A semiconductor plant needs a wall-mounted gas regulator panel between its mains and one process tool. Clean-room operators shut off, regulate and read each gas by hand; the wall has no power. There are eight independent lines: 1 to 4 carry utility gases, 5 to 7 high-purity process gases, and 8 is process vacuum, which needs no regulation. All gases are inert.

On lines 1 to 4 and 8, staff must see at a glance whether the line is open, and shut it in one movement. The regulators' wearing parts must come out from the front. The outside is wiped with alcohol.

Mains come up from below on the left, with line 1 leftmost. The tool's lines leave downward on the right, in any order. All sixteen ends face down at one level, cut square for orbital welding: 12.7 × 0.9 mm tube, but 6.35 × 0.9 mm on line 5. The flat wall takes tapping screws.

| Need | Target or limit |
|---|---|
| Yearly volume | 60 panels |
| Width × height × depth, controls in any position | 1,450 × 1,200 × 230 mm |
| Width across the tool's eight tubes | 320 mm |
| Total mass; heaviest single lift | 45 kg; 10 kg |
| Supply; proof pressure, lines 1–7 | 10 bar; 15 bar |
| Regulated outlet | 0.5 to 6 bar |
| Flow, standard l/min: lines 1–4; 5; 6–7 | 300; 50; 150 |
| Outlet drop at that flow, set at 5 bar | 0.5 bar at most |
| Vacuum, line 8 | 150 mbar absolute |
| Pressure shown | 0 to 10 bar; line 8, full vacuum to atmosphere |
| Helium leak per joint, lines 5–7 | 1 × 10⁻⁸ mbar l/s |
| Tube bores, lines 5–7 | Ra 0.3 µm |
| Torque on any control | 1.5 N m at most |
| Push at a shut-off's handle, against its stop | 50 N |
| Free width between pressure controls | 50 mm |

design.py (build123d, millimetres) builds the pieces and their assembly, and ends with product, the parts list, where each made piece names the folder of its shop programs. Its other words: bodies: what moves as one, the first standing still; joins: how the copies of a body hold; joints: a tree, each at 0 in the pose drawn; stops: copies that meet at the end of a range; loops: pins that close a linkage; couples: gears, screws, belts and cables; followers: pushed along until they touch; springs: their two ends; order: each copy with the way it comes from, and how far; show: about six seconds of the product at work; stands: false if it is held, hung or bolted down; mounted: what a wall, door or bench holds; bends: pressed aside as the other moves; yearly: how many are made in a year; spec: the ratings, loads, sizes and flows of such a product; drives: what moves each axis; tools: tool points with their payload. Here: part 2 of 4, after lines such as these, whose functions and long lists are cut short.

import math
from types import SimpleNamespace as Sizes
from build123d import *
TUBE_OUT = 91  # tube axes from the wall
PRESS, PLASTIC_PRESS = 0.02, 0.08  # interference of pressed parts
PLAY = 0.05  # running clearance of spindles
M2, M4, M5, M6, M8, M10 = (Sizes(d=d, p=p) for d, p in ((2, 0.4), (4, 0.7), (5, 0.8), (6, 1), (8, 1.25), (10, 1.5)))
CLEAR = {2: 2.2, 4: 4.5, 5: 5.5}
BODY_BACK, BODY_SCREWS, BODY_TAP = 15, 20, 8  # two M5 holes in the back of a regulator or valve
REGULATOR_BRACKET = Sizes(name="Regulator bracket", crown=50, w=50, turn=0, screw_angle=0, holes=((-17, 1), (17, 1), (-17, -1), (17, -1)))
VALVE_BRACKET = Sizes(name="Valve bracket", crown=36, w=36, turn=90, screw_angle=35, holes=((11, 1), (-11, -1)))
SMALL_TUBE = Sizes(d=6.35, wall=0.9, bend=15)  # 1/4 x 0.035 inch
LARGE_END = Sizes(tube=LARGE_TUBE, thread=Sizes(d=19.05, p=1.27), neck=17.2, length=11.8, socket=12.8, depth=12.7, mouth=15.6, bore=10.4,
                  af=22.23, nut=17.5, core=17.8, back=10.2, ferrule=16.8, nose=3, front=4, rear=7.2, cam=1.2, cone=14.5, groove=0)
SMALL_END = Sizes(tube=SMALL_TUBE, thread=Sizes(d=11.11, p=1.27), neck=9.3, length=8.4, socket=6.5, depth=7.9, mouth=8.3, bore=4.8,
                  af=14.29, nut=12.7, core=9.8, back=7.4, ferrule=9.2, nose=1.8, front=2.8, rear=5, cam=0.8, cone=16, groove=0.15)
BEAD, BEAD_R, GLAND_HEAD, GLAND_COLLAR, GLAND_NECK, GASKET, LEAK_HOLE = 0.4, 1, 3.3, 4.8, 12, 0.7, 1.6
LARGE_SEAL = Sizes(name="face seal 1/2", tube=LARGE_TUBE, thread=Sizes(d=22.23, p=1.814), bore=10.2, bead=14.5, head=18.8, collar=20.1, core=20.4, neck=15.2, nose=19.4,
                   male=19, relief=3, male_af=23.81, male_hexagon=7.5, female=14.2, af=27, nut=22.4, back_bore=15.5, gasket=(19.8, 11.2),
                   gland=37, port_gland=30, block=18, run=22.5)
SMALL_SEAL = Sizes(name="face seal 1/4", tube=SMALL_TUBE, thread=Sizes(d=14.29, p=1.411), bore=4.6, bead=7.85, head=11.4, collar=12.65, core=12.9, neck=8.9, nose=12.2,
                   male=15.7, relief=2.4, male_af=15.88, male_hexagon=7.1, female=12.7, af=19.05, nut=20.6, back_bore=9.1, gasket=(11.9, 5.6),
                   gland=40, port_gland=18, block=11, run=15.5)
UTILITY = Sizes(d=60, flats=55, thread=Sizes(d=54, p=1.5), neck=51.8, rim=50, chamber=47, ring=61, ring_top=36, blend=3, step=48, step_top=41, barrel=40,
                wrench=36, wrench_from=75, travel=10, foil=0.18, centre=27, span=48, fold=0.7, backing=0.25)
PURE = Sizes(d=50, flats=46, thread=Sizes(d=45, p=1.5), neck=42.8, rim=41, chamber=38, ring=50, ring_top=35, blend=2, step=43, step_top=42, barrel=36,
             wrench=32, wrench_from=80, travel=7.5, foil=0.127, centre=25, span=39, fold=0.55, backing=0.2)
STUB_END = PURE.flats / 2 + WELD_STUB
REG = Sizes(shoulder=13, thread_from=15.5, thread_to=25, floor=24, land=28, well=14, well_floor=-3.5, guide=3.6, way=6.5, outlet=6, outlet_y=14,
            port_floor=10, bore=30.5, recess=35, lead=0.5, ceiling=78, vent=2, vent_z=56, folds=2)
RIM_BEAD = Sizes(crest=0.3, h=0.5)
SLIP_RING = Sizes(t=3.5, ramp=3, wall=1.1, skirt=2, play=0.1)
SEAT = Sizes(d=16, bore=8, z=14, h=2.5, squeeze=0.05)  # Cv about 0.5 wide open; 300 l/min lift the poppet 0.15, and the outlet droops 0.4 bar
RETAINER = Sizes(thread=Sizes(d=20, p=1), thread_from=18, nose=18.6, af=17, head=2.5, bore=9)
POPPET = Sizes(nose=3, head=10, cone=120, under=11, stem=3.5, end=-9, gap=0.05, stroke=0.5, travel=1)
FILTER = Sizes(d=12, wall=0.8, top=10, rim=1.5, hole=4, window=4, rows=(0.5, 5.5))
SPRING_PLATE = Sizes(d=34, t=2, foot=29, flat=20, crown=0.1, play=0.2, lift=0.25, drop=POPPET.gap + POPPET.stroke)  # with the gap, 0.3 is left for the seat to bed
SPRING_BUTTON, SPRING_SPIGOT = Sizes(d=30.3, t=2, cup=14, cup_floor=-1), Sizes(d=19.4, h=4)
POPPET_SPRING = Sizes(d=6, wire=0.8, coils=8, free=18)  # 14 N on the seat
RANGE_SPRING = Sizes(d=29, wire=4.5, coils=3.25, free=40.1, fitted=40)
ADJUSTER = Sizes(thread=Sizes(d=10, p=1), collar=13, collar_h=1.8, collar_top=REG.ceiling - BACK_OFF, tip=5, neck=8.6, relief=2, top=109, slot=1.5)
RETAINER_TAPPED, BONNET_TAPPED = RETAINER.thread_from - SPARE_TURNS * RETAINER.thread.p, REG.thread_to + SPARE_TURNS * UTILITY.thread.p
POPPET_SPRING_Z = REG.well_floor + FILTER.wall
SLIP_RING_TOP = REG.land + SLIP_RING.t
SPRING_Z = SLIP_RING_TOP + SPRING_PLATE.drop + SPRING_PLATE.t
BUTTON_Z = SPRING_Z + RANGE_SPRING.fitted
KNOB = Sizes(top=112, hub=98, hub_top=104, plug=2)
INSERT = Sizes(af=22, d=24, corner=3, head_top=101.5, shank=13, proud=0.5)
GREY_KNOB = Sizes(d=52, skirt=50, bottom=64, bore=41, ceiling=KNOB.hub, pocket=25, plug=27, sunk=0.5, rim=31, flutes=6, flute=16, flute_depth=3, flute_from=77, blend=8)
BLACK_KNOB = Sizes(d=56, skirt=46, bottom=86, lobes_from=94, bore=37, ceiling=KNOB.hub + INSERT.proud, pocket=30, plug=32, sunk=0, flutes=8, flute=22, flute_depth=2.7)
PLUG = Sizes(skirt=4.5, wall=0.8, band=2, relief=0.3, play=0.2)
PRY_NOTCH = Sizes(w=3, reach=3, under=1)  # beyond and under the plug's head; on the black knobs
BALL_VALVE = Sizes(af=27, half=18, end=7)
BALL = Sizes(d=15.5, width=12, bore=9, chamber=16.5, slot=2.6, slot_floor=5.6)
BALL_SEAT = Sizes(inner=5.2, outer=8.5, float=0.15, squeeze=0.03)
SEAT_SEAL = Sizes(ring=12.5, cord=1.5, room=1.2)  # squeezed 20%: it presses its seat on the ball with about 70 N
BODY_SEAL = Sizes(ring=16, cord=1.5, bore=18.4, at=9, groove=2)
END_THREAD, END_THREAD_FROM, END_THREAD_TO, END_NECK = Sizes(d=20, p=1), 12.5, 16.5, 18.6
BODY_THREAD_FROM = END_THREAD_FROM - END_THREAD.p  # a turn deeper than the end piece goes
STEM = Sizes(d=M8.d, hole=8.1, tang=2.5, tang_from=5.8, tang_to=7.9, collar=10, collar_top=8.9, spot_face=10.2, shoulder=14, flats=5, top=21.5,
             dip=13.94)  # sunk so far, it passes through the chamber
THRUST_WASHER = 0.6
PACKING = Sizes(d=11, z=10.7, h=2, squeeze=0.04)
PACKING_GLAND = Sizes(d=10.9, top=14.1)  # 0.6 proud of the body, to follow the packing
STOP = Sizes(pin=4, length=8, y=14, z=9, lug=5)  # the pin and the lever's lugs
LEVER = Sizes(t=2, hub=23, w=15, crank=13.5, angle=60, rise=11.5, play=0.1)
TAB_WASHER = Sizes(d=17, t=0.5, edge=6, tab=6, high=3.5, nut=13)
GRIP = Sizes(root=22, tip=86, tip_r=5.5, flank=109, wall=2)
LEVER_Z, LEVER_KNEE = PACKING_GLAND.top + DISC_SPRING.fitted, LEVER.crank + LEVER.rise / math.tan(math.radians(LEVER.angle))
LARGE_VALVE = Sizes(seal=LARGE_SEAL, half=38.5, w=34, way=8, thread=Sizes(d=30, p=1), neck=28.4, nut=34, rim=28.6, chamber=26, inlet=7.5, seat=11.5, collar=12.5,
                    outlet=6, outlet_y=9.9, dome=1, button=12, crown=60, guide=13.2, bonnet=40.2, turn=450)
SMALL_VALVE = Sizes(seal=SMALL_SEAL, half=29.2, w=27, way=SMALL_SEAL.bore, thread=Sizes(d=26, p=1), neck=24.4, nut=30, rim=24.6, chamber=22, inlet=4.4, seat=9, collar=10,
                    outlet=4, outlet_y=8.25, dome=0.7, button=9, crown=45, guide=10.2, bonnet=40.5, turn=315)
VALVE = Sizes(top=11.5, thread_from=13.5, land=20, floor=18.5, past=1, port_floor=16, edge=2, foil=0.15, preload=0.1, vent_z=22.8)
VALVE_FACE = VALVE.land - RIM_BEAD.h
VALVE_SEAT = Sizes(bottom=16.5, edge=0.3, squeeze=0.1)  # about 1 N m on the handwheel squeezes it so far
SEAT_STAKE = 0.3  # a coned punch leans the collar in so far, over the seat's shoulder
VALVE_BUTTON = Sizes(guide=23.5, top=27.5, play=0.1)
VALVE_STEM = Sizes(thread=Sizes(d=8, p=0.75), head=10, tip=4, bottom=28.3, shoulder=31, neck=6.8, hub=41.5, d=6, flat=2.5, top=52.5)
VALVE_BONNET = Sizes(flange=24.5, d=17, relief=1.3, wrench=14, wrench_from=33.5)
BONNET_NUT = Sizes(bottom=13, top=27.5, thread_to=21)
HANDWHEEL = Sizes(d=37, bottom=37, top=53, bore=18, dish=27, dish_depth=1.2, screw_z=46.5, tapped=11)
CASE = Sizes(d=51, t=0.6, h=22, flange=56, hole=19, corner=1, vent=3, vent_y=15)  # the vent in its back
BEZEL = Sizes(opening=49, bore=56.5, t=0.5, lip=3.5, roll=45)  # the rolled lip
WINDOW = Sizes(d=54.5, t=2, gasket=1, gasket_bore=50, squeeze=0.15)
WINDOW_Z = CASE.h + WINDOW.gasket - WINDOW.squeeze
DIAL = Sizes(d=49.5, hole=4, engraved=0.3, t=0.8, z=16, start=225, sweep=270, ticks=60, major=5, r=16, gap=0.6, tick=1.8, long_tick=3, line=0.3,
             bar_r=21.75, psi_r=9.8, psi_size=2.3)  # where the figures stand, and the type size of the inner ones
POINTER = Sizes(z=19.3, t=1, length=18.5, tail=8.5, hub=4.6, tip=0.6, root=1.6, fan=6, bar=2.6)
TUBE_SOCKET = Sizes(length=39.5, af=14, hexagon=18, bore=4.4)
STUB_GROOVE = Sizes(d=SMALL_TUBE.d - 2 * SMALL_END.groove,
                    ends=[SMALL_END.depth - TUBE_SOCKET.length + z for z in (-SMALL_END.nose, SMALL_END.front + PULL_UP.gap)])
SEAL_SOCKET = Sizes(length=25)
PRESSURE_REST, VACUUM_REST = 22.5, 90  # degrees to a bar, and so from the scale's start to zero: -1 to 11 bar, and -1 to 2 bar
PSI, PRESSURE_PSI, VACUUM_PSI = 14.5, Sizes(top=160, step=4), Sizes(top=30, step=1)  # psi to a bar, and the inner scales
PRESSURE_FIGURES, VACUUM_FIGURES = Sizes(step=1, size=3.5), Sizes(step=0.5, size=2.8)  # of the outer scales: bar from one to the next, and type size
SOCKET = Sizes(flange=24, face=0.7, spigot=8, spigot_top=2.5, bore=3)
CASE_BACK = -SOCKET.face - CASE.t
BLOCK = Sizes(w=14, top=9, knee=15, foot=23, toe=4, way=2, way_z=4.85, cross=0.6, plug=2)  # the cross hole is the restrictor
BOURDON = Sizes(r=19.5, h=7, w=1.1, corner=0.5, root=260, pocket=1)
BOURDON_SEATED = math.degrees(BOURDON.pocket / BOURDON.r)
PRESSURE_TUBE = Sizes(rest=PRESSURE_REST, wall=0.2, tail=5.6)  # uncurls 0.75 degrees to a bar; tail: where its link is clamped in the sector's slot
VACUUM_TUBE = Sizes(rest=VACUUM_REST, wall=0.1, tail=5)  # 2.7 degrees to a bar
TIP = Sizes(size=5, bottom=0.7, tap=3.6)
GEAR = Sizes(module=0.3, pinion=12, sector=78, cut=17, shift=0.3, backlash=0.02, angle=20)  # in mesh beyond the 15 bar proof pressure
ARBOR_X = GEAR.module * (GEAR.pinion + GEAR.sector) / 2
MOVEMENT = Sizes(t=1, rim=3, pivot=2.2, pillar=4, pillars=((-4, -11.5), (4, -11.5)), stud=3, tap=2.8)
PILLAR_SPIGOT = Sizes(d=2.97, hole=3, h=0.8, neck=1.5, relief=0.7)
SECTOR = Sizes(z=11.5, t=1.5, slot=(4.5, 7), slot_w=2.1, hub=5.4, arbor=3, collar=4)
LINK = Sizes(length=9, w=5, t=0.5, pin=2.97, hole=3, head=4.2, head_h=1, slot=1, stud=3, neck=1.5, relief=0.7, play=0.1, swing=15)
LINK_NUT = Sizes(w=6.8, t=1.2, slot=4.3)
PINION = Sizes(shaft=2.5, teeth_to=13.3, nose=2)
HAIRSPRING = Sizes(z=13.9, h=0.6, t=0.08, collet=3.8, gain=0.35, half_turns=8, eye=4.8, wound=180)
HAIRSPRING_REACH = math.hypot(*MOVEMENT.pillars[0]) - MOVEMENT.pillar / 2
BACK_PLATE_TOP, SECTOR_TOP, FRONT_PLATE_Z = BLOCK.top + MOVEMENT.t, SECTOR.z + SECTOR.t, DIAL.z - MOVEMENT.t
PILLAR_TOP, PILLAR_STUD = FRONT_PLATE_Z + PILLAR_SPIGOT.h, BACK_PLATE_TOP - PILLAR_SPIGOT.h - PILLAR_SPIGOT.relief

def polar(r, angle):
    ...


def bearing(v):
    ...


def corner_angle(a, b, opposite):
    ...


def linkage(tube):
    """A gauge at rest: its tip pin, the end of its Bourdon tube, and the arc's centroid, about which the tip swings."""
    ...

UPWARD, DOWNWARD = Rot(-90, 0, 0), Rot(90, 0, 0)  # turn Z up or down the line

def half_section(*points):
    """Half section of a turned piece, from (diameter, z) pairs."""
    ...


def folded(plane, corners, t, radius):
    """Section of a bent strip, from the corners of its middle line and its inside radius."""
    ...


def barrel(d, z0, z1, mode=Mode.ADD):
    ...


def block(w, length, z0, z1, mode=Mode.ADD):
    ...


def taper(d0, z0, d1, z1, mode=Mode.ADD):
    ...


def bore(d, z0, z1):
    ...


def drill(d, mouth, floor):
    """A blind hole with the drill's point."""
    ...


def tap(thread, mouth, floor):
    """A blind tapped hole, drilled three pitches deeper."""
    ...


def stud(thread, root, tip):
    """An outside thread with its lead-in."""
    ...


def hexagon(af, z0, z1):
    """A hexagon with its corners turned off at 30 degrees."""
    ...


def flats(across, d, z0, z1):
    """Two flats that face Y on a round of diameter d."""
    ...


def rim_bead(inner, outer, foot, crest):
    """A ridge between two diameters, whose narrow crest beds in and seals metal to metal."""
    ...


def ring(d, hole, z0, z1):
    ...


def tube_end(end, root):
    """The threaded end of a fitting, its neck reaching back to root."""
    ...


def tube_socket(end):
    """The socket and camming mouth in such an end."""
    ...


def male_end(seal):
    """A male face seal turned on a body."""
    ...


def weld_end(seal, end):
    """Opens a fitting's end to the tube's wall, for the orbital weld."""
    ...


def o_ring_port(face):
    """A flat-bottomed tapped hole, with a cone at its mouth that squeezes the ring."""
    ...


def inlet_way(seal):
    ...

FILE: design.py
def regulator_body(kind, seal=None):
    """The inlet (-Y) opens into the poppet's well; the outlet (+Y) into the chamber under the diaphragm, which seals on the rim's bead."""
    foot = REG.land - RIM_BEAD.h
    with BuildPart() as body:
        barrel(kind.d, -BODY_BACK, REG.shoulder)
        chamfer(body.edges().filter_by(GeomType.CIRCLE), 0.8)
        flats(kind.flats, kind.d, -BODY_BACK, REG.shoulder)
        barrel(kind.neck, REG.shoulder, REG.thread_from)
        stud(kind.thread, REG.thread_from, REG.thread_to)
        barrel(kind.rim, REG.thread_to, foot)
        bore(kind.chamber, REG.floor, foot)
        rim_bead(kind.chamber, kind.rim, foot, REG.land)
        bore(RETAINER.thread.d, RETAINER_TAPPED, REG.floor)
        bore(RETAINER.thread.d - RETAINER.thread.p, SEAT.z, REG.floor)
        bore(REG.well, REG.well_floor, SEAT.z)
        bore(REG.guide, POPPET.end - POPPET.travel, REG.well_floor)
        with Locations(UPWARD, DOWNWARD):
            if seal:
                barrel(seal.tube.d, kind.flats / 2, STUB_END)
                drill(seal.bore, STUB_END, REG.outlet_y)
                weld_end(seal, STUB_END)
            else:
                o_ring_port(kind.flats / 2)
        with Locations(DOWNWARD):
            bore(inlet_way(seal), 0, kind.flats / 2)
        with Locations((0, REG.outlet_y)):
            drill(REG.outlet, REG.floor, 0)
        with PolarLocations(BODY_SCREWS / 2, 2, REGULATOR_BRACKET.screw_angle):
            tap(M5, -BODY_BACK, BODY_TAP - BODY_BACK)
    return body.part


def make_utility_regulator_body():
    return regulator_body(UTILITY)


def make_large_regulator_body():
    return regulator_body(PURE, LARGE_SEAL)


def make_small_regulator_body():
    return regulator_body(PURE, SMALL_SEAL)


def regulator_bonnet(kind):
    """Presses the slip ring on the diaphragm. Its top stops the knob, and a ledge inside stops the spring plate when trapped gas lifts it.

    Its thread on the body lies outside the gas, and goes on with PFPE grease against galling."""
    top, skirt, ledge = KNOB.hub - kind.travel, REG.shoulder + 1, SPRING_Z + SPRING_PLATE.lift
    with BuildPart() as bonnet:
        barrel(kind.ring, skirt, kind.ring_top)
        fillet(bonnet.edges().sort_by(Axis.Z)[-1], kind.blend)
        for d, z0, z1 in ((kind.step, kind.ring_top, kind.step_top), (kind.barrel, kind.step_top, top)):
            barrel(d, z0, z1)
            chamfer(bonnet.edges().sort_by(Axis.Z)[-1], 1.5)
        flats(kind.wrench, kind.barrel, kind.wrench_from, top)
        bore(kind.thread.d, skirt, BONNET_TAPPED)
        bore(kind.thread.d - kind.thread.p, skirt, SLIP_RING_TOP)
        bore(REG.recess, skirt, ledge)
        taper(REG.bore + 2 * REG.lead, ledge, REG.bore, ledge + REG.lead, Mode.SUBTRACT)
        bore(REG.bore, skirt, REG.ceiling)
        bore(ADJUSTER.thread.d, skirt, top)
        with Locations(Pos(0, 0, REG.vent_z) * UPWARD):
            bore(REG.vent, 0, kind.barrel)
    return bonnet.part


def make_utility_bonnet():
    return regulator_bonnet(UTILITY)


def make_process_bonnet():
    return regulator_bonnet(PURE)


def slip_ring(kind):
    """Stands still while the bonnet turns on it. Its skirt centres it and the foil on the body; its bore guides the spring plate, and its top stops it.

    Its underside clears the working foil, and backs it against overpressure."""
    size, guide = SLIP_RING, SPRING_PLATE.foot + SPRING_PLATE.play
    with BuildPart() as piece:
        barrel(kind.rim + size.play + 2 * size.wall, REG.land - size.skirt, SLIP_RING_TOP)
        bore(guide, REG.land, SLIP_RING_TOP)
        chamfer(piece.edges().group_by(Axis.Z)[-1], REG.lead)
        bore(kind.rim + size.play, REG.land - size.skirt, REG.land)
        taper(kind.span, REG.land, kind.span - 2 * size.ramp, REG.land + kind.backing, Mode.SUBTRACT)
    return piece.part


def make_utility_slip_ring():
    return slip_ring(UTILITY)


def make_process_slip_ring():
    return slip_ring(PURE)


def regulator_diaphragm(kind):
    """An unpierced foil. Between its flat centre and the clamped rim, smooth folds dip toward the gas and keep it soft over the poppet's stroke."""
    inner, outer = kind.centre / 2, kind.span / 2
    wave = (outer - inner) / REG.folds
    with BuildPart() as diaphragm:
        with BuildSketch(Plane.XZ):
            with BuildLine():
                for z in (0, kind.foil):
                    for r in (inner + k * wave for k in range(REG.folds)):
                        down = TangentArc((r, z), (r + wave / 4, z - kind.fold / 2), tangent=(1, 0))
                        up = TangentArc((r + wave, z), (r + 3 * wave / 4, z - kind.fold / 2), tangent=(-1, 0))
                        TangentArc(down @ 1, up @ 1, tangent=down % 1)
                Polyline((inner, 0), (0, 0), (0, kind.foil), (inner, kind.foil))
                Polyline((outer, 0), (kind.rim / 2, 0), (kind.rim / 2, kind.foil), (outer, kind.foil))
            make_face()
        revolve()
    return diaphragm.part


def make_utility_diaphragm():
    return regulator_diaphragm(UTILITY)


def make_process_diaphragm():
    return regulator_diaphragm(PURE)


def make_poppet():
    """Its cone shuts the seat's lower edge; its nose then stands just short of the diaphragm."""
    rise, tip = 1 / math.tan(math.radians(POPPET.cone / 2)) / 2, REG.land - POPPET.gap
    with BuildPart() as poppet:
        revolve(half_section((0, POPPET.end), (POPPET.stem, POPPET.end), (POPPET.stem, POPPET.under), (POPPET.head, POPPET.under),
                        (POPPET.head, SEAT.z - rise * (POPPET.head - SEAT.bore)), (POPPET.nose, SEAT.z + rise * (SEAT.bore - POPPET.nose)),
                        (POPPET.nose, tip), (0, tip)))
        chamfer(poppet.edges().filter_by(GeomType.CIRCLE).sort_by(Axis.Z)[0], 0.3)
    return poppet.part


def make_poppet_spring():
    return ring(POPPET_SPRING.d, POPPET_SPRING.d - 2 * POPPET_SPRING.wire, 0, POPPET.under - POPPET_SPRING_Z)


def make_inlet_filter():
    """A basket whose rim fits the well; the poppet's spring holds it down, clear of the seat."""
    with BuildPart() as basket:
        barrel(FILTER.d, REG.well_floor, FILTER.top)
        barrel(REG.well - PLAY, FILTER.top - FILTER.rim, FILTER.top)
        bore(FILTER.d - 2 * FILTER.wall, POPPET_SPRING_Z, FILTER.top)
        bore(FILTER.hole, REG.well_floor, POPPET_SPRING_Z)
        with Locations(*[Pos(0, 0, z) * Rot(0, 0, angle) * UPWARD for z in FILTER.rows for angle in (0, 60, 120)]):
            bore(FILTER.window, -FILTER.d, FILTER.d)  # the mesh over these windows is left out
    return basket.part


def make_regulator_seat():
    """Pressed into the retainer; supply and poppet push it further home."""
    return ring(SEAT.d + PLASTIC_PRESS, SEAT.bore, SEAT.z, SEAT.z + SEAT.h)


def make_seat_retainer():
    """Carries the seat, and tightens on the body: 20 N m bed its bead there with 300 MPa, which seals the thread off and keeps it tight."""
    foot = SEAT.z + RIM_BEAD.h
    with BuildPart() as retainer:
        barrel(RETAINER.nose, foot, RETAINER.thread_from)
        stud(RETAINER.thread, REG.floor, RETAINER.thread_from)
        with BuildSketch(Plane.XY.offset(REG.floor)):
            RegularPolygon(RETAINER.af / 2, 6, major_radius=False)
        extrude(amount=RETAINER.head)
        bore(RETAINER.bore, foot, REG.land)
        bore(SEAT.d, foot, SEAT.z + SEAT.h - SEAT.squeeze)
        rim_bead(SEAT.d, RETAINER.nose, foot, SEAT.z)
    return retainer.part


def make_spring_plate():
    """Its foot backs the diaphragm, and falls away toward its edge so that the foil doesn't kink."""
    size, face = SPRING_PLATE, REG.land - SPRING_Z
    with BuildPart() as plate:
        taper(size.flat, face, size.foot, face + size.crown)
        barrel(size.foot, face + size.crown, 0)
        barrel(size.d, -size.t, 0)
        barrel(SPRING_SPIGOT.d, 0, SPRING_SPIGOT.h)
        chamfer(plate.edges().sort_by(Axis.Z)[-1], 0.5)
    return plate.part


def make_range_spring():
    return ring(RANGE_SPRING.d, RANGE_SPRING.d - 2 * RANGE_SPRING.wire, 0, RANGE_SPRING.fitted)


def make_spring_button():
    with BuildPart() as button:
        barrel(SPRING_BUTTON.d, 0, SPRING_BUTTON.t)
        barrel(SPRING_SPIGOT.d, -SPRING_SPIGOT.h, 0)
        chamfer([button.edges().sort_by(Axis.Z)[k] for k in (0, -1)], 0.5)
        bore(SPRING_BUTTON.cup, SPRING_BUTTON.cup_floor, SPRING_BUTTON.t)
    return button.part


def make_adjusting_screw():
    """Goes in from inside the bonnet: its collar is the backed-off stop."""
    collar, neck = ADJUSTER.collar_top - ADJUSTER.collar_h, ADJUSTER.collar_top + ADJUSTER.relief
    with BuildPart() as screw:
        taper(ADJUSTER.tip, BUTTON_Z + SPRING_BUTTON.cup_floor, ADJUSTER.collar, collar)
        barrel(ADJUSTER.collar, collar, ADJUSTER.collar_top)
        barrel(ADJUSTER.neck, ADJUSTER.collar_top, neck)
        stud(ADJUSTER.thread, neck, ADJUSTER.top)
        block(ADJUSTER.thread.d, ADJUSTER.slot, ADJUSTER.top - ADJUSTER.slot, ADJUSTER.top, Mode.SUBTRACT)
    return screw.part


def plug_seat(knob):
    return KNOB.top - knob.sunk - KNOB.plug


def knob_hollows(knob, hub_hole):
    """The bores, and the notch through which a screwdriver gets under the plug."""
    bore(knob.bore, knob.bottom, knob.ceiling)
    bore(hub_hole, KNOB.hub, KNOB.hub_top)
    bore(knob.pocket, KNOB.hub_top, KNOB.top)
    bore(knob.plug, plug_seat(knob), KNOB.top)
    with BuildSketch(Plane.XY.offset(KNOB.top)) as notch:
        SlotOverall(knob.plug / 2 + PRY_NOTCH.reach, PRY_NOTCH.w, align=(Align.MIN, Align.CENTER))
    extrude(notch.sketch, amount=plug_seat(knob) - PRY_NOTCH.under - KNOB.top, mode=Mode.SUBTRACT)


def grey_flute():
    """The centres of the flute on X and of the blend that rounds its edge, and the angle that the blend turns through."""
    size = GREY_KNOB
    centre, inset = Vector((size.d + size.flute) / 2 - size.flute_depth, 0), size.d / 2 - size.blend
    blend = polar(inset, corner_angle(centre.X, inset, size.flute / 2 + size.blend))
    return centre, blend, bearing(blend) - bearing(centre - blend)


def make_grey_knob():
    """Round lobes, between flutes that run out toward the skirt."""
    size, (centre, blend, turn) = GREY_KNOB, grey_flute()
    with BuildPart() as flute:
        with BuildSketch(Plane(centre + (0, 0, KNOB.top), (0, 0, 1), (centre - blend).cross(Vector(0, 0, 1)))):
            SlotCenterToCenter(2 * (KNOB.top - size.flute_from), size.flute)
        revolve(axis=Axis(blend, (0, 0, 1)), revolution_arc=turn)
        mirror(about=Plane.XZ)
        with Locations(centre):
            barrel(size.flute, size.flute_from, KNOB.top)
            with Locations((0, 0, size.flute_from)):
                Sphere(size.flute / 2)
    with BuildPart() as knob:
        taper(size.skirt, size.bottom, size.d, KNOB.top)
        fillet(knob.edges().sort_by(Axis.Z)[-1], 2)
        with PolarLocations(0, size.flutes):
            add(flute.part, mode=Mode.SUBTRACT)
        knob_hollows(size, ADJUSTER.thread.d)
        taper(size.plug, KNOB.top - size.sunk, size.rim, KNOB.top, Mode.SUBTRACT)
    return knob.part


def make_black_knob():
    size = BLACK_KNOB
    with BuildPart() as knob:
        with BuildSketch(Plane.XY.offset(size.bottom)) as lobes:
            Circle(size.d / 2)
            with PolarLocations((size.d + size.flute) / 2 - size.flute_depth, size.flutes):
                Circle(size.flute / 2, mode=Mode.SUBTRACT)
            fillet(lobes.vertices(), 4)
        extrude(amount=KNOB.top - size.bottom)
        revolve(half_section((0, size.bottom), (size.skirt, size.bottom), (size.d + 1, size.lobes_from), (size.d + 1, KNOB.top - 3),
                        (size.d - 7, KNOB.top), (0, KNOB.top)), mode=Mode.INTERSECT)
        knob_hollows(size, INSERT.shank)
        with BuildSketch(Plane.XY.offset(size.ceiling)) as socket:
            RegularPolygon(INSERT.af / 2, 6, major_radius=False)
            fillet(socket.vertices(), INSERT.corner)
        extrude(amount=INSERT.head_top - size.ceiling, mode=Mode.SUBTRACT)
    return knob.part


def make_knob_insert():
    """The black knob drives it by its hexagon. The nut jams on its shank, and shuts the knob's web in against its head."""
    with BuildPart() as insert:
        with BuildSketch(Plane.XY.offset(KNOB.hub)):
            RegularPolygon(INSERT.af / 2, 6, major_radius=False)
            Circle(INSERT.d / 2, mode=Mode.INTERSECT)
        extrude(amount=INSERT.head_top - KNOB.hub)
        barrel(INSERT.shank + PLASTIC_PRESS, INSERT.head_top, KNOB.hub_top)
        chamfer(insert.edges().sort_by(Axis.Z)[-1], 0.3)
        bore(ADJUSTER.thread.d, KNOB.hub, KNOB.hub_top)
    return insert.part


def knob_plug(knob):
    """Only the band at the end of its thin skirt is tight in the knob: it comes out with about 35 N."""
    seat, tight = plug_seat(knob), knob.pocket + PLASTIC_PRESS
    end = seat - PLUG.skirt
    with BuildPart() as plug:
        barrel(knob.plug - PLUG.play, seat, seat + KNOB.plug)
        barrel(tight - PLUG.relief, end + PLUG.band, seat)
        barrel(tight, end, end + PLUG.band)
        chamfer([plug.edges().sort_by(Axis.Z)[k] for k in (0, -1)], 0.3)
        bore(knob.pocket - 2 * PLUG.wall, end, seat)
    return plug.part


def make_grey_plug():
    return knob_plug(GREY_KNOB)


def make_black_plug():
    return knob_plug(BLACK_KNOB)


# ---------------------------------------------------------------- ball valves
BALL_OUTLET = UPWARD * Pos(0, 0, BALL_VALVE.half + LARGE_END.length)
BALL_INLET = Pos(0, 0, BALL_VALVE.half + BALL_VALVE.end + LARGE_END.length)  # on the end piece


def make_ball_valve_body():
    flat, core, groove_end = BALL_VALVE.af / 2, END_THREAD.d - END_THREAD.p, BODY_SEAL.at + BODY_SEAL.groove
    with BuildPart() as body:
        with Locations(UPWARD):
            hexagon(BALL_VALVE.af, -BALL_VALVE.half, BALL_VALVE.half)
        with Locations(BALL_OUTLET):
            tube_end(LARGE_END, -LARGE_END.length)
            tube_socket(LARGE_END)
        with Locations(DOWNWARD):
            bore(BALL.bore, -BALL_VALVE.half, 0)
            bore(BALL.chamber, -BALL_SEAT.outer, BALL_VALVE.half)
            bore(BODY_SEAL.bore, BODY_SEAL.at, BALL_VALVE.half)
            taper(BODY_SEAL.bore, groove_end - 0.6, core, groove_end, Mode.SUBTRACT)
            bore(core, groove_end, BALL_VALVE.half)
            bore(END_THREAD.d, BODY_THREAD_FROM, BALL_VALVE.half)
        bore(STEM.hole, 0, flat)
        bore(STEM.spot_face, 0, STEM.collar_top + THRUST_WASHER)
        bore(PACKING.d, PACKING.z, flat)
        with Locations((0, STOP.y)):
            drill(STOP.pin - PRESS, flat, STOP.z - 1)
    return body.part


def make_ball_valve_end():
    """Screws home against the body, and so squeezes the O-rings behind both seats."""
    shoulder = BALL_VALVE.half + BALL_VALVE.end
    with BuildPart() as end:
        barrel(BODY_SEAL.ring, BALL_SEAT.outer, BALL_VALVE.half)
        barrel(END_NECK, BODY_SEAL.at + BODY_SEAL.groove, shoulder)
        stud(END_THREAD, END_THREAD_TO, END_THREAD_FROM)
        hexagon(BALL_VALVE.af, BALL_VALVE.half, shoulder)
        with Locations(BALL_INLET):
            tube_end(LARGE_END, -LARGE_END.length)
            tube_socket(LARGE_END)
        bore(BALL.bore, 0, shoulder)
    return end.part


def make_ball():
    """Shut: the bore lies across the line, and the slot lets the ball float onto its seat."""
    with BuildPart() as ball:
        with Locations(Rot(0, 90, 0)):
            Sphere(BALL.d / 2)
            barrel(2 * BALL.d, -BALL.width / 2, BALL.width / 2, Mode.INTERSECT)
            bore(BALL.bore, -BALL.d, BALL.d)
        block(BALL.slot, BALL.d, BALL.slot_floor, BALL.d, Mode.SUBTRACT)
    return ball.part


def make_ball_seat():
    """Floats on the O-ring in its rebate, which seals its back and takes up tolerance and wear."""
    with BuildPart() as seat:
        barrel(BALL.chamber - PLAY, BALL_SEAT.inner, BALL_SEAT.outer - SEAT_SEAL.room)
        barrel(SEAT_SEAL.ring, BALL_SEAT.inner, BALL_SEAT.outer - BALL_SEAT.float)
        Sphere(BALL.d / 2 - BALL_SEAT.squeeze, mode=Mode.SUBTRACT)
        bore(BALL.bore, 0, BALL_SEAT.outer)
    return seat.part


def make_ball_stem():
    """Goes in from the ball's chamber, so that pressure can't blow it out. The lever's nut pulls its collar up, and presses the gland down."""
    with BuildPart() as stem:
        stud(M8, STEM.tang_from, STEM.top)
        barrel(STEM.collar, STEM.tang_to, STEM.collar_top)
        flats(STEM.flats, STEM.d, STEM.shoulder, STEM.top)
        with Locations(Rot(0, 0, 90)):
            flats(STEM.tang, STEM.d, STEM.tang_from, STEM.tang_to)
    return stem.part


def make_thrust_washer():
    """Between the stem's collar and the body: the bearing, and a first seal."""
    return ring(STEM.collar, STEM.hole, STEM.collar_top, STEM.collar_top + THRUST_WASHER)


def make_stem_packing():
    """Tight in its box and on the stem, and kept under load by the disc spring: its friction holds the lever where it is set."""
    return ring(PACKING.d + PACKING.squeeze, STEM.d - PACKING.squeeze, PACKING.z, PACKING.z + PACKING.h + PACKING.squeeze)


def make_packing_gland():
    return ring(PACKING_GLAND.d, STEM.hole, PACKING.z + PACKING.h, PACKING_GLAND.top)


def stem_hole():
    """Takes the stem's two flats."""
    with BuildSketch() as hole:
        Circle((STEM.d + LEVER.play) / 2)
        Rectangle(2 * STEM.d, STEM.flats + LEVER.play, mode=Mode.INTERSECT)
    return hole.sketch


def tab_washer_outline(reach):
    with BuildSketch() as outline:
        Circle(TAB_WASHER.d / 2)
        split(bisect_by=Plane.XZ.offset(TAB_WASHER.edge), keep=Keep.BOTTOM)
        Rectangle(TAB_WASHER.tab, reach, align=(Align.CENTER, Align.MAX))
        add(stem_hole(), mode=Mode.SUBTRACT)
    return outline.sketch


def make_tab_washer():
    """Keyed on the stem, it keeps the lever's rub off the nut, and locks it.

    The nut is run down until the disc spring is flat, and turned back until a flat faces the tab; then that is bent up."""
    size = TAB_WASHER
    corners = [(size.d, size.t / 2), (-size.nut / 2 - 1.5 * size.t, size.t / 2), (-(size.nut + size.t) / 2, size.high)]
    with BuildPart() as washer:
        extrude(folded(Plane.YZ, corners, size.t, size.t), amount=size.d, both=True)
        extrude(tab_washer_outline(size.d), amount=2 * size.high, both=True, mode=Mode.INTERSECT)
    return washer.part


def grip_outline(inset=0):
    """The grip seen from the front, or the blade that lies so far inside it."""
    root = Vector(-GRIP.root, LEVER.w / 2 + GRIP.wall - inset)
    flank = Vector(GRIP.tip_r - GRIP.tip, 0) + polar(GRIP.tip_r - inset, GRIP.flank)
    with BuildSketch() as outline:
        with BuildLine():
            tip = ThreePointArc((flank.X, -flank.Y), (inset - GRIP.tip, 0), flank)
            mirror(TangentArc(flank, root, tangent=tip % 1), about=Plane.XZ)
            Line(root, (root.X, -root.Y))
        make_face()
    return outline.sketch


def lever_outline(longer=0):
    """The lever seen from the front; its blank is longer by what the crank takes up. Its own two lugs meet the stop pin, which spares the stem."""
    reach, beside = STOP.y + STOP.pin / 2, -(STOP.pin + STOP.lug) / 2
    with BuildSketch() as outline:
        Circle(LEVER.hub / 2)
        with Locations(Pos(reach / 2, beside), Pos(beside, reach / 2) * Rot(0, 0, 90)):
            RectangleRounded(reach, STOP.lug, 1)
        Rectangle(GRIP.root + longer, LEVER.w, align=(Align.MAX, Align.CENTER))
        add(Pos(-longer, 0) * grip_outline(GRIP.wall))
        add(stem_hole(), mode=Mode.SUBTRACT)
    return outline.sketch


def make_lever():
    low, high = LEVER.t / 2, LEVER.t / 2 + LEVER.rise
    with BuildPart() as lever:
        extrude(folded(Plane.XZ, [(LEVER.hub, low), (-LEVER.crank, low), (-LEVER_KNEE, high), (-GRIP.tip, high)], LEVER.t, LEVER.t), amount=LEVER.hub, both=True)
        extrude(lever_outline(), amount=2 * high, both=True, mode=Mode.INTERSECT)
    return lever.part


def make_lever_grip():
    """Moulded over the lever with an even wall; the blade's belly keeps it on."""
    with BuildPart() as grip:
        extrude(grip_outline(), amount=LEVER.t / 2 + GRIP.wall, both=True)
        fillet(grip.edges().filter_by(GeomType.CIRCLE), GRIP.wall)
        extrude(lever_outline(), amount=LEVER.t / 2, both=True, mode=Mode.SUBTRACT)
    return grip.part


# ---------------------------------------------------------------- diaphragm valves
def valve_stroke(size):
    return size.turn / 360 * VALVE_STEM.thread.p


def open_z(size):
    """The wetted face of the open diaphragm."""
    return VALVE.land + size.dome - VALVE.preload


def valve_body(size, staked=True):
    """The inlet (-Y) rises through the seat, which a staked collar locks in; the outlet (+Y) leaves the chamber beside it. The diaphragm seals on the rim's bead."""
    seal, closed = size.seal, 2 * SEAT_STAKE if staked else 0
    with BuildPart() as body:
        block(size.w, 2 * (size.half - seal.male), -BODY_BACK, VALVE.top)
        chamfer(body.edges().filter_by(Axis.Z), VALVE.edge)
        barrel(size.neck, VALVE.top, VALVE.thread_from)
        stud(size.thread, VALVE.thread_from, VALVE_FACE)
        with Locations(UPWARD * Pos(0, 0, size.half), DOWNWARD * Pos(0, 0, size.half)):
            male_end(seal)
            drill(seal.bore, 0, VALVE.port_floor - size.half)
        with Locations(DOWNWARD):
            drill(size.way, size.half, -VALVE.past)
        with Locations(UPWARD):
            drill(size.way, size.half, size.outlet_y - VALVE.past)
        bore(size.chamber, VALVE.floor, VALVE_FACE)
        bore(size.seat, VALVE_SEAT.bottom, VALVE.floor)
        revolve(half_section((size.seat, VALVE.floor), (size.collar, VALVE.floor), (size.collar - closed, VALVE_FACE), (size.seat - closed, VALVE_FACE)))
        drill(size.inlet, VALVE_FACE, 0)
        with Locations((0, size.outlet_y)):
            drill(size.outlet, VALVE_FACE, 0)
        rim_bead(size.chamber, size.rim, VALVE_FACE, VALVE.land)
        with PolarLocations(BODY_SCREWS / 2, 2, VALVE_BRACKET.screw_angle):
            tap(M5, -BODY_BACK, BODY_TAP - BODY_BACK)
    return body.part


def make_large_valve_body():
    return valve_body(LARGE_VALVE)


def make_small_valve_body():
    return valve_body(SMALL_VALVE)


def crown_rise(size, d):
    """How far the button's spherical face has risen from its tip at a diameter."""
    return size.crown - math.sqrt(size.crown ** 2 - d * d / 4)


def valve_seat(size):
    """Stands 0.6 or more proud of the collar that is staked over its shoulder. The shut diaphragm is pressed into the edge of its bore."""
    top = open_z(size) - valve_stroke(size) + crown_rise(size, size.inlet) + VALVE_SEAT.squeeze
    foot = size.seat + PLASTIC_PRESS
    neck = foot - 2 * SEAT_STAKE
    with BuildPart() as seat:
        barrel(foot, VALVE_SEAT.bottom, VALVE.floor)
        taper(foot, VALVE.floor, neck, VALVE_FACE)
        barrel(neck, VALVE_FACE, top)
        chamfer([seat.edges().sort_by(Axis.Z)[k] for k in (0, -1)], VALVE_SEAT.edge)
        bore(size.inlet, VALVE_SEAT.bottom, top)
    return seat.part


def make_valve_seat():
    return valve_seat(SMALL_VALVE)


def make_large_valve_seat():
    return valve_seat(LARGE_VALVE)


def domed_diaphragm(size):
    """A dome with a flat rim, drawn free. It is the button's return spring: about 10 N open, and 30 to 40 N at 900 MPa shut."""
    edge, rim = size.chamber / 2, size.rim / 2
    with BuildPart() as diaphragm:
        with BuildSketch(Plane.XZ):
            with BuildLine():
                for z in (0, VALVE.foil):
                    TangentArc((0, z + size.dome), (edge, z), tangent=(1, 0))
                Line((0, size.dome), (0, size.dome + VALVE.foil))
                Polyline((edge, 0), (rim, 0), (rim, VALVE.foil), (edge, VALVE.foil))
            make_face()
        revolve()
    return diaphragm.part


def make_valve_diaphragm():
    return domed_diaphragm(SMALL_VALVE)


def make_large_valve_diaphragm():
    return domed_diaphragm(LARGE_VALVE)


def valve_button(size):
    """Slides in the bonnet, and keeps the stem's twist off the diaphragm. Its crown has the curve that the dome takes as it turns over."""
    d, tip = size.button, open_z(size) + VALVE.foil
    with BuildPart() as button:
        with BuildSketch(Plane.XZ):
            with BuildLine():
                crown = TangentArc((0, tip), (d / 2, tip + crown_rise(size, d)), tangent=(1, 0))
                Polyline(crown @ 1, (d / 2, VALVE_BUTTON.top), (0, VALVE_BUTTON.top), crown @ 0)
            make_face()
        revolve()
        barrel(size.guide - VALVE_BUTTON.play, VALVE_BUTTON.guide, VALVE_BUTTON.top)
    return button.part


def make_valve_button():
    return valve_button(SMALL_VALVE)


def make_large_valve_button():
    return valve_button(LARGE_VALVE)


def make_valve_stem():
    stem, neck = VALVE_STEM, VALVE_STEM.shoulder + 2 * VALVE_STEM.thread.p
    with BuildPart() as piece:
        taper(stem.tip, VALVE_BUTTON.top, stem.head, stem.bottom)
        barrel(stem.head, stem.bottom, stem.shoulder)
        barrel(stem.neck, stem.shoulder, neck)
        stud(stem.thread, neck, stem.hub)
        barrel(stem.d - PLAY, stem.hub, stem.top)
        chamfer(piece.edges().sort_by(Axis.Z)[-1], 0.5)
        with Locations(Pos(0, 0, HANDWHEEL.screw_z) * DOWNWARD):
            block(stem.d, stem.d, stem.flat, stem.d, Mode.SUBTRACT)
    return piece.part


def leak_port(size):
    """Vents the diaphragm's dry side, through bonnet and nut."""
    with Locations(Pos(0, 0, VALVE.vent_z) * DOWNWARD):
        bore(LEAK_HOLE, 0, size.nut)


def valve_bonnet(size):
    """A spanner on its flats holds it still on the foil while the nut is tightened.

    The handwheel lands on its top 0.35 beyond shut, which is left for the seat's tolerance and creep; the foil is then still clear of the collar."""
    clamp, top = VALVE.land + VALVE.foil, size.bonnet
    with BuildPart() as bonnet:
        barrel(size.rim, clamp, VALVE_BONNET.flange)
        barrel(VALVE_BONNET.d, VALVE_BONNET.flange, top)
        chamfer(bonnet.edges().sort_by(Axis.Z)[-1], 0.5)
        flats(VALVE_BONNET.wrench, VALVE_BONNET.d, VALVE_BONNET.wrench_from, top)
        taper(size.chamber, clamp, size.guide, clamp + VALVE_BONNET.relief, Mode.SUBTRACT)
        bore(size.guide, clamp, VALVE_STEM.shoulder)
        bore(VALVE_STEM.thread.d, clamp, top)
        leak_port(size)
    return bonnet.part


def make_valve_bonnet():
    return valve_bonnet(SMALL_VALVE)


def make_large_valve_bonnet():
    return valve_bonnet(LARGE_VALVE)


def bonnet_nut(size):
    with BuildPart() as nut:
        hexagon(size.nut, BONNET_NUT.bottom, BONNET_NUT.top)
        bore(VALVE_BONNET.d + 0.5, BONNET_NUT.bottom, BONNET_NUT.top)
        bore(size.thread.d - size.thread.p, BONNET_NUT.bottom, VALVE_BONNET.flange)
        bore(size.thread.d, BONNET_NUT.bottom, BONNET_NUT.thread_to)
        leak_port(size)
    return nut.part


def make_bonnet_nut():
    return bonnet_nut(SMALL_VALVE)


def make_large_bonnet_nut():
    return bonnet_nut(LARGE_VALVE)


def make_handwheel():
    with BuildPart() as wheel:
        barrel(HANDWHEEL.d, HANDWHEEL.bottom, HANDWHEEL.top)
        fillet(wheel.edges().sort_by(Axis.Z)[-1], 2.5)
        chamfer(wheel.edges().sort_by(Axis.Z)[0], 1)
        taper(HANDWHEEL.dish - 3, HANDWHEEL.top - HANDWHEEL.dish_depth, HANDWHEEL.dish, HANDWHEEL.top, Mode.SUBTRACT)
        bore(HANDWHEEL.bore, HANDWHEEL.bottom, VALVE_STEM.hub)
        bore(VALVE_STEM.d, HANDWHEEL.bottom, HANDWHEEL.top)
        with Locations(Pos(0, 0, HANDWHEEL.screw_z) * DOWNWARD):
            bore(M4.d, 0, HANDWHEEL.tapped)
            bore(CLEAR[4], HANDWHEEL.tapped, HANDWHEEL.d)
    return wheel.part


# ---------------------------------------------------------------- gauges
def socket_head():
    """A pilot for the case, the thin flange that the case is lap-welded to, and a spigot for the block."""
    barrel(CASE.hole - PLAY, CASE_BACK, 0)
    barrel(SOCKET.flange, -SOCKET.face, SOCKET.face)
    barrel(SOCKET.spigot - PLAY, 0, SOCKET.spigot_top)


def make_stub_socket():
    """Ends in a 1/4 inch tube stub, with the shallow groove of a machined tube adapter, into which the ferrules are swaged."""
    with BuildPart() as socket:
        socket_head()
        with BuildSketch(Plane.XY.offset(-TUBE_SOCKET.hexagon)):
            RegularPolygon(TUBE_SOCKET.af / 2, 6, major_radius=False)
        extrude(amount=TUBE_SOCKET.hexagon + CASE_BACK)
        barrel(SMALL_TUBE.d, -TUBE_SOCKET.length, -TUBE_SOCKET.hexagon)
        bore(SMALL_TUBE.d, *STUB_GROOVE.ends)
        barrel(STUB_GROOVE.d, *STUB_GROOVE.ends)
        bore(TUBE_SOCKET.bore, -TUBE_SOCKET.length, SOCKET.spigot_top)
    return socket.part


def make_face_seal_socket():
    """Ends in a face seal 1/4 male."""
    shoulder = SMALL_SEAL.male - SEAL_SOCKET.length
    with BuildPart() as socket:
        socket_head()
        with BuildSketch(Plane.XY.offset(shoulder)):
            RegularPolygon(SMALL_SEAL.male_af / 2, 6, major_radius=False)
        extrude(amount=CASE_BACK - shoulder)
        with Locations((0, 0, -SEAL_SOCKET.length)), Locations(Rot(180, 0, 0)):
            male_end(SMALL_SEAL)
        bore(SMALL_SEAL.bore, -SEAL_SOCKET.length, SOCKET.spigot_top)
    return socket.part


def tube_pocket(mouth):
    """Seats an end of the Bourdon tube for its weld, and keeps that softened end from bulging. mouth: its place, with Y into the metal."""
    with BuildSketch(Plane(mouth * UPWARD)) as slot:
        SlotOverall(BOURDON.h + 2 * PLAY, BOURDON.w + PLAY, rotation=90)
    extrude(slot.sketch, amount=BOURDON.pocket, mode=Mode.SUBTRACT)


def make_gauge_block():
    """Leads the gas from the socket to the Bourdon tube's root, and carries the movement."""
    half, lean = BLOCK.w / 2, math.tan(math.radians(270 - BOURDON.root))
    root = Rot(0, 0, BOURDON.root) * Pos(BOURDON.r, 0, BLOCK.way_z)
    with BuildPart() as piece:
        with BuildSketch(Plane.XY.offset(SOCKET.face)) as outline:
            Polygon((half, half), (-half, half), (-half, -BLOCK.knee), (-lean * BLOCK.knee, -BLOCK.knee), (-lean * BLOCK.foot, -BLOCK.foot),
                    (BLOCK.toe, -BLOCK.foot), (half, -BLOCK.knee), align=None)
            fillet(outline.vertices().sort_by_distance((0, -BLOCK.knee))[0], 1.6)
        extrude(amount=BLOCK.top - SOCKET.face)
        bore(SOCKET.spigot, SOCKET.face, SOCKET.spigot_top)
        drill(SOCKET.bore, SOCKET.face, BLOCK.way_z + 1.5)
        with Locations(Pos(0, 0, BLOCK.way_z) * DOWNWARD):
            bore(BLOCK.way, 0, BLOCK.foot)
        tube_pocket(root)
        with Locations(root * UPWARD):
            bore(BLOCK.cross, 0, lean * BOURDON.r)
        with Locations(*MOVEMENT.pillars):
            tap(M2, BLOCK.top, BLOCK.top - MOVEMENT.stud - 1)
    return piece.part


def make_block_plug():
    """Welded into the mouth of the block's long drilling."""
    return ring(BLOCK.way, 0, 0, BLOCK.plug)


def bourdon_arc(size):
    return BOURDON.root - linkage(size).end + 2 * BOURDON_SEATED


def bourdon_tube(size):
    with BuildPart() as tube:
        with BuildSketch(Plane.XZ):
            with Locations((BOURDON.r, 0)):
                RectangleRounded(BOURDON.w, BOURDON.h, BOURDON.corner)
                RectangleRounded(BOURDON.w - 2 * size.wall, BOURDON.h - 2 * size.wall, BOURDON.corner - size.wall, mode=Mode.SUBTRACT)
        revolve(revolution_arc=bourdon_arc(size))
    return tube.part


def make_bourdon_tube():
    return bourdon_tube(PRESSURE_TUBE)


def make_vacuum_bourdon_tube():
    return bourdon_tube(VACUUM_TUBE)

def make_bourdon_tip():
    """Shuts the tube's free end, and carries the link's pin."""
    with BuildPart() as tip:
        block(TIP.size, TIP.size, TIP.bottom, SECTOR_TOP)
        tube_pocket(Pos(0, TIP.size / 2, BLOCK.way_z) * Rot(0, 0, 180))
        tap(M2, SECTOR_TOP, SECTOR_TOP - TIP.tap)
    return tip.part


def make_link():
    with BuildPart() as link:
        with BuildSketch():
            with Locations((LINK.length / 2, 0)):
                SlotCenterToCenter(LINK.length, LINK.w)
            with Locations((0, 0), (LINK.length, 0)):
                Circle(LINK.hole / 2, mode=Mode.SUBTRACT)
        extrude(amount=LINK.t)
    return link.part


def make_link_pin():
    """A shoulder screw: one is screwed into the Bourdon tip, the other clamped in the sector's slot by a nut."""
    under = LINK.t + 2 * LINK.play
    top = under + LINK.head_h
    with BuildPart() as pin:
        barrel(LINK.head, under, top)
        barrel(LINK.pin, 0, under)
        barrel(LINK.neck, -LINK.relief, 0)
        stud(M2, -LINK.relief, -LINK.stud)
        block(LINK.head, LINK.slot, top - LINK.head_h / 2, top, Mode.SUBTRACT)
    return pin.part


def make_link_nut():
    """Lies under the sector's tail. Its slot rides on the arbor, so that a screwdriver alone sets the span."""
    near, far = SECTOR.slot
    with BuildPart() as nut:
        with BuildSketch():
            with Locations((-far / 2, 0)):
                SlotCenterToCenter(far, LINK_NUT.w)
            with Locations((-(near + far) / 2, 0)):
                SlotCenterToCenter(far - near, LINK_NUT.slot, mode=Mode.SUBTRACT)
            Circle(M2.d / 2, mode=Mode.SUBTRACT)
        extrude(amount=LINK_NUT.t)
    return nut.part


def toothed(teeth, shift, count):
    """A disc at the root circle with count involute teeth, centred on X."""
    pitch, angle = GEAR.module * teeth / 2, math.radians(GEAR.angle)
    base, tip, root = pitch * math.cos(angle), pitch + GEAR.module * (1 + shift), pitch - GEAR.module * (1.25 - shift)
    thick = GEAR.module * (math.pi / 2 + 2 * shift * math.tan(angle)) - GEAR.backlash

    def flank(r, side):
        roll = math.acos(min(base / r, 1))
        return polar(r, side * math.degrees(thick / pitch / 2 + math.tan(angle) - angle - math.tan(roll) + roll))

    start = max(base, root)
    with BuildSketch() as tooth:
        with BuildLine():
            for side in (1, -1):
                ThreePointArc(flank(start, side), flank((start + tip) / 2, side), flank(tip, side))
            ThreePointArc(flank(tip, 1), (tip, 0), flank(tip, -1))
            Polyline(flank(start, 1), flank(root - 0.2, 1), flank(root - 0.2, -1), flank(start, -1))
        make_face()
    with BuildSketch() as wheel:
        Circle(root)
        with Locations(*[Rot(0, 0, (k - (count - 1) / 2) * 360 / teeth) for k in range(count)]):
            add(tooth.sketch)
    return wheel.sketch


def sector_outline(wheel):
    """A fan of the wheel that faces X, with the hub, and the tail pointing the other way. The span is set by sliding the link's pin along the tail's slot."""
    half, (near, far) = GEAR.cut * 180 / GEAR.sector, SECTOR.slot
    with BuildSketch() as outline:
        add(wheel)
        Polygon((0, 0), polar(2 * ARBOR_X, -half), polar(2 * ARBOR_X, half), align=None, mode=Mode.INTERSECT)
        with Locations((-far / 2, 0)):
            SlotCenterToCenter(far, SECTOR.hub)
        with Locations((-(near + far) / 2, 0)):
            SlotCenterToCenter(far - near, SECTOR.slot_w, mode=Mode.SUBTRACT)
    return outline.sketch


def make_sector():
    with BuildPart() as sector:
        with BuildSketch():
            add(sector_outline(toothed(GEAR.sector, -GEAR.shift, GEAR.cut)))
            Circle(SECTOR.arbor / 2, mode=Mode.SUBTRACT)
        extrude(amount=SECTOR.t)
    return sector.part


def make_sector_arbor():
    with BuildPart() as arbor:
        barrel(MOVEMENT.pivot - PLAY, BLOCK.top + 0.2, DIAL.z - 0.2)
        barrel(SECTOR.collar, BACK_PLATE_TOP + PLAY, SECTOR.z)
        barrel(SECTOR.arbor + PRESS, SECTOR.z, SECTOR_TOP)
        barrel(SECTOR.arbor - 0.1, SECTOR_TOP, FRONT_PLATE_Z - PLAY)
    return arbor.part


def pinion_on_shaft(wheel):
    with BuildPart() as pinion:
        with BuildSketch(Plane.XY.offset(BACK_PLATE_TOP + PLAY)):
            add(wheel)
        extrude(amount=PINION.teeth_to - BACK_PLATE_TOP - PLAY)
        barrel(PINION.shaft, PINION.teeth_to, FRONT_PLATE_Z - PLAY)
        barrel(MOVEMENT.pivot - PLAY, BLOCK.top + 0.2, POINTER.z)
        barrel(PINION.nose + PRESS, POINTER.z, POINTER.z + POINTER.t + 0.2)
    return pinion.part


def make_pinion():
    return pinion_on_shaft(toothed(GEAR.pinion, GEAR.shift, GEAR.pinion))


def make_hairspring():
    """A flat spiral between a collet, tight on the pinion's shaft, and an eye, tight on the left pillar.

    The collet is turned to wind it up before the pointer is set, so that it takes the play out of teeth and link."""
    size, anchor = HAIRSPRING, HAIRSPRING_REACH
    radii = [(size.collet - size.t) / 2 + size.gain * (k + 1) for k in range(size.half_turns)]
    with BuildPart() as spring:
        with BuildSketch():
            for k, r in enumerate(radii):
                with BuildLine(mode=Mode.PRIVATE) as coil:
                    CenterArc((size.gain * (k % 2 - 1), 0), r, 180 * k, 180)
                SlotArc(coil.line.edge(), size.t)
            with Locations((radii[-1], 0)):
                Rectangle(anchor - radii[-1], size.t, align=(Align.MIN, Align.CENTER))
            with Locations((anchor + MOVEMENT.pillar / 2, 0)):
                Circle(size.eye / 2)
                Circle((MOVEMENT.pillar - PRESS) / 2, mode=Mode.SUBTRACT)
            Circle(size.collet / 2 + size.t)
            Circle((PINION.shaft - PRESS) / 2, mode=Mode.SUBTRACT)
        extrude(amount=size.h)
    return spring.part


def make_movement_plate():
    left, right = MOVEMENT.pillars
    with BuildPart() as plate:
        with BuildSketch():
            Polygon((0, 0), left, right, (ARBOR_X, 0), align=None)
            offset(amount=MOVEMENT.rim)
            with Locations((0, 0), (ARBOR_X, 0)):
                Circle(MOVEMENT.pivot / 2, mode=Mode.SUBTRACT)
            with Locations(left, right):
                Circle(PILLAR_SPIGOT.hole / 2, mode=Mode.SUBTRACT)
        extrude(amount=MOVEMENT.t)
    return plate.part


def make_pillar():
    """Its two spigots dowel the plates, so that their pivot holes stand in line."""
    with BuildPart() as pillar:
        barrel(MOVEMENT.pillar, BACK_PLATE_TOP, FRONT_PLATE_Z)
        barrel(PILLAR_SPIGOT.d, BACK_PLATE_TOP - PILLAR_SPIGOT.h, PILLAR_TOP)
        barrel(PILLAR_SPIGOT.neck, PILLAR_STUD, BACK_PLATE_TOP)
        stud(M2, PILLAR_STUD, BLOCK.top - MOVEMENT.stud)
        tap(M2, PILLAR_TOP, FRONT_PLATE_Z - MOVEMENT.tap)
    return pillar.part


def scale_ticks(rest, psi):
    """Each tick's angle, inner radius and length: bar on the outer scale, psi on the inner."""
    def length(k):
        return DIAL.tick if k % DIAL.major else DIAL.long_tick

    outer = [(DIAL.start - k * DIAL.sweep / DIAL.ticks, DIAL.r, length(k)) for k in range(DIAL.ticks + 1)]
    return outer + [(DIAL.start - rest * (1 + k * psi.step / PSI), DIAL.r - DIAL.gap - length(k), length(k)) for k in range(psi.top // psi.step + 1)]


def scale_figures(rest, psi, figures):
    """Each figure's text, type size, radius and angle: bar outside the ticks, psi inside them, and both units at the foot."""
    bars = [k * figures.step - 1 for k in range(round(DIAL.sweep / rest / figures.step) + 1)]
    outer = [(f"{bar:g}", figures.size, DIAL.bar_r, DIAL.start - rest * (1 + bar)) for bar in bars]
    inner = [(str(k), DIAL.psi_size, DIAL.psi_r, DIAL.start - rest * (1 + k / PSI)) for k in range(0, psi.top + 1, psi.step * DIAL.major)]
    return [*outer, *inner, ("bar", figures.size, DIAL.bar_r, 270), ("psi", DIAL.psi_size, DIAL.psi_r, 270)]


def gauge_dial(rest, psi, figures):
    with BuildPart() as dial:
        barrel(DIAL.d, 0, DIAL.t)
        bore(DIAL.hole, 0, DIAL.t)
        with Locations(*MOVEMENT.pillars):
            bore(CLEAR[2], 0, DIAL.t)
        with BuildSketch(Plane.XY.offset(DIAL.t)):
            for angle, r, length in scale_ticks(rest, psi):
                with PolarLocations(r + length / 2, 1, angle):
                    Rectangle(length, DIAL.line)
            for text, size, r, angle in scale_figures(rest, psi, figures):
                with Locations(polar(r, angle)):
                    Text(text, size, align=(Align.CENTER, Align.CENTER))
        extrude(amount=-DIAL.engraved, mode=Mode.SUBTRACT)
    return dial.part


def make_dial():
    return gauge_dial(PRESSURE_REST, PRESSURE_PSI, PRESSURE_FIGURES)


def make_vacuum_dial():
    return gauge_dial(VACUUM_REST, VACUUM_PSI, VACUUM_FIGURES)


def pointer(tail_w):
    with BuildPart() as piece:
        with BuildSketch():
            Polygon((POINTER.length, -POINTER.tip / 2), (POINTER.length, POINTER.tip / 2), (-POINTER.hub / 2, POINTER.root / 2),
                    (-POINTER.tail, tail_w / 2), (-POINTER.tail, -tail_w / 2), (-POINTER.hub / 2, -POINTER.root / 2), align=None)
            Circle(POINTER.hub / 2)
            Circle(PINION.nose / 2, mode=Mode.SUBTRACT)
        extrude(amount=POINTER.t)
    return piece.part


def make_pointer():
    return pointer(POINTER.fan)


def make_vacuum_pointer():
    return pointer(POINTER.bar)


def make_gauge_case():
    """Should the Bourdon tube burst, the gas leaves by the back, and the window stays in."""
    wall, floor, rim = (CASE.d - CASE.t) / 2, CASE_BACK + CASE.t / 2, CASE.h - CASE.t / 2
    with BuildPart() as case:
        revolve(folded(Plane.XZ, [(CASE.hole / 2, floor), (wall, floor), (wall, rim), (CASE.flange / 2, rim)], CASE.t, CASE.corner))
        with Locations((0, CASE.vent_y)):
            bore(CASE.vent, CASE_BACK, 0)
    return case.part


def make_window_gasket():
    return ring(BEZEL.bore - 0.1, WINDOW.gasket_bore, 0, WINDOW.gasket)


def make_window():
    return ring(WINDOW.d, 0, 0, WINDOW.t)


def bezel_ring(*skirt):
    """skirt: the corners behind the front, each as its way inward and its height."""
    wall, front = (BEZEL.bore + BEZEL.t) / 2, WINDOW_Z + WINDOW.t + BEZEL.t / 2
    with BuildPart() as bezel:
        revolve(folded(Plane.XZ, [(BEZEL.opening / 2, front), (wall, front), *[(wall - inward, z) for inward, z in skirt]], BEZEL.t, CASE.corner))
    return bezel.part


def make_bezel():
    """Its lip is rolled in behind the case's flange, and so keeps the window pressed on its gasket."""
    play = (BEZEL.bore - CASE.flange) / 2
    bend = CASE.h - CASE.t + math.sqrt(play * (2 * CASE.corner - play))
    knee = bend - (CASE.corner + BEZEL.t / 2) * math.tan(math.radians(BEZEL.roll / 2))
    lip = polar(BEZEL.lip, BEZEL.roll)
    return bezel_ring((0, knee), (lip.Y, knee - lip.X))


# ---------------------------------------------------------------- the panel, put together
FRONT, BEHIND, ABOVE, BELOW, LEFT, RIGHT = [0, -1, 0], [0, 1, 0], [0, 0, 1], [0, 0, -1], [-1, 0, 0], [1, 0, 0]
OVER = Rot(180, 0, 0)
PLACES, BODIES = {}, {"frame": []}
JOINS, JOINTS, STOPS, LOOPS, COUPLES, FOLLOWERS, SPRINGS, BENDS, MOUNTED, MATES = ([] for _ in range(10))


def facing(x, z, out=TUBE_OUT):
    """A place before the wall, with Z toward the operator and Y up."""
    return Pos(x, -out, z) * Rot(90, 0, 0)


def point(place, *local):
    return [round(v, 3) for v in (place * Pos(*local)).position]


def way(place):
    """Where a place's Z points."""
    return [round(v) for v in place.z_axis.direction]


def shift(place, *local):
    """A move along a place's own axes."""
    return [round(v, 3) for v in (place * Pos(*local)).position - place.position]


def fit(piece, place):
    """Places a copy, and gives its name."""
    PLACES.setdefault(piece, []).append(place)
    return f"{piece}-{len(PLACES[piece])}"


def copies(piece, shape):
    return [place * shape for place in PLACES[piece]]


def put(names, side=None, travel=0):
    step = {"put": [names] if isinstance(names, str) else list(names)}
    return {**step, "from": side, "travel": travel} if side else step


def steer(name, *path):
    """Fitted in several straight moves, given from its place outward."""
    return {**put(name), "path": list(path)}


def unit(name, steps, side=None, travel=0, path=()):
    """Built on the bench, then fitted as one."""
    return [{"group": name, "steps": steps}, steer("@" + name, *path) if path else put("@" + name, side, travel)]


def join(kind, copy, *others):
    JOINS.extend([copy, other, kind] for other in others)


def joint(name, kind, moving, at, axis, travel, on="frame", **more):
    BODIES[name] = moving
    JOINTS.append({"name": name, "type": kind, "on": on, "moves": name, "at": at, "axis": axis, "range": list(travel), **more})


def stop(name, at, *between):
    STOPS.append({"joint": name, "at": at, "between": list(between)})


def size_of(tube):
    return "Small" if tube is SMALL_TUBE else "Large"


def ferrule_joint(mouth, tube, end=LARGE_END):
    """Ferrules and nut wait loose on a tube end, or are slid onto a gauge's stub; tightening swages the ferrules on."""
    front, back, nut = (fit(f"{size_of(end.tube)} {piece}", mouth) for piece in ("front ferrule", "back ferrule", "tube nut"))
    join("crimp", front, tube)
    join("crimp", back, tube)
    if end is SMALL_END:
        return [put(copy, way(mouth * OVER), 20) for copy in (nut, back, front)]
    return [put(copy, way(mouth), 20) for copy in (front, back, nut)]
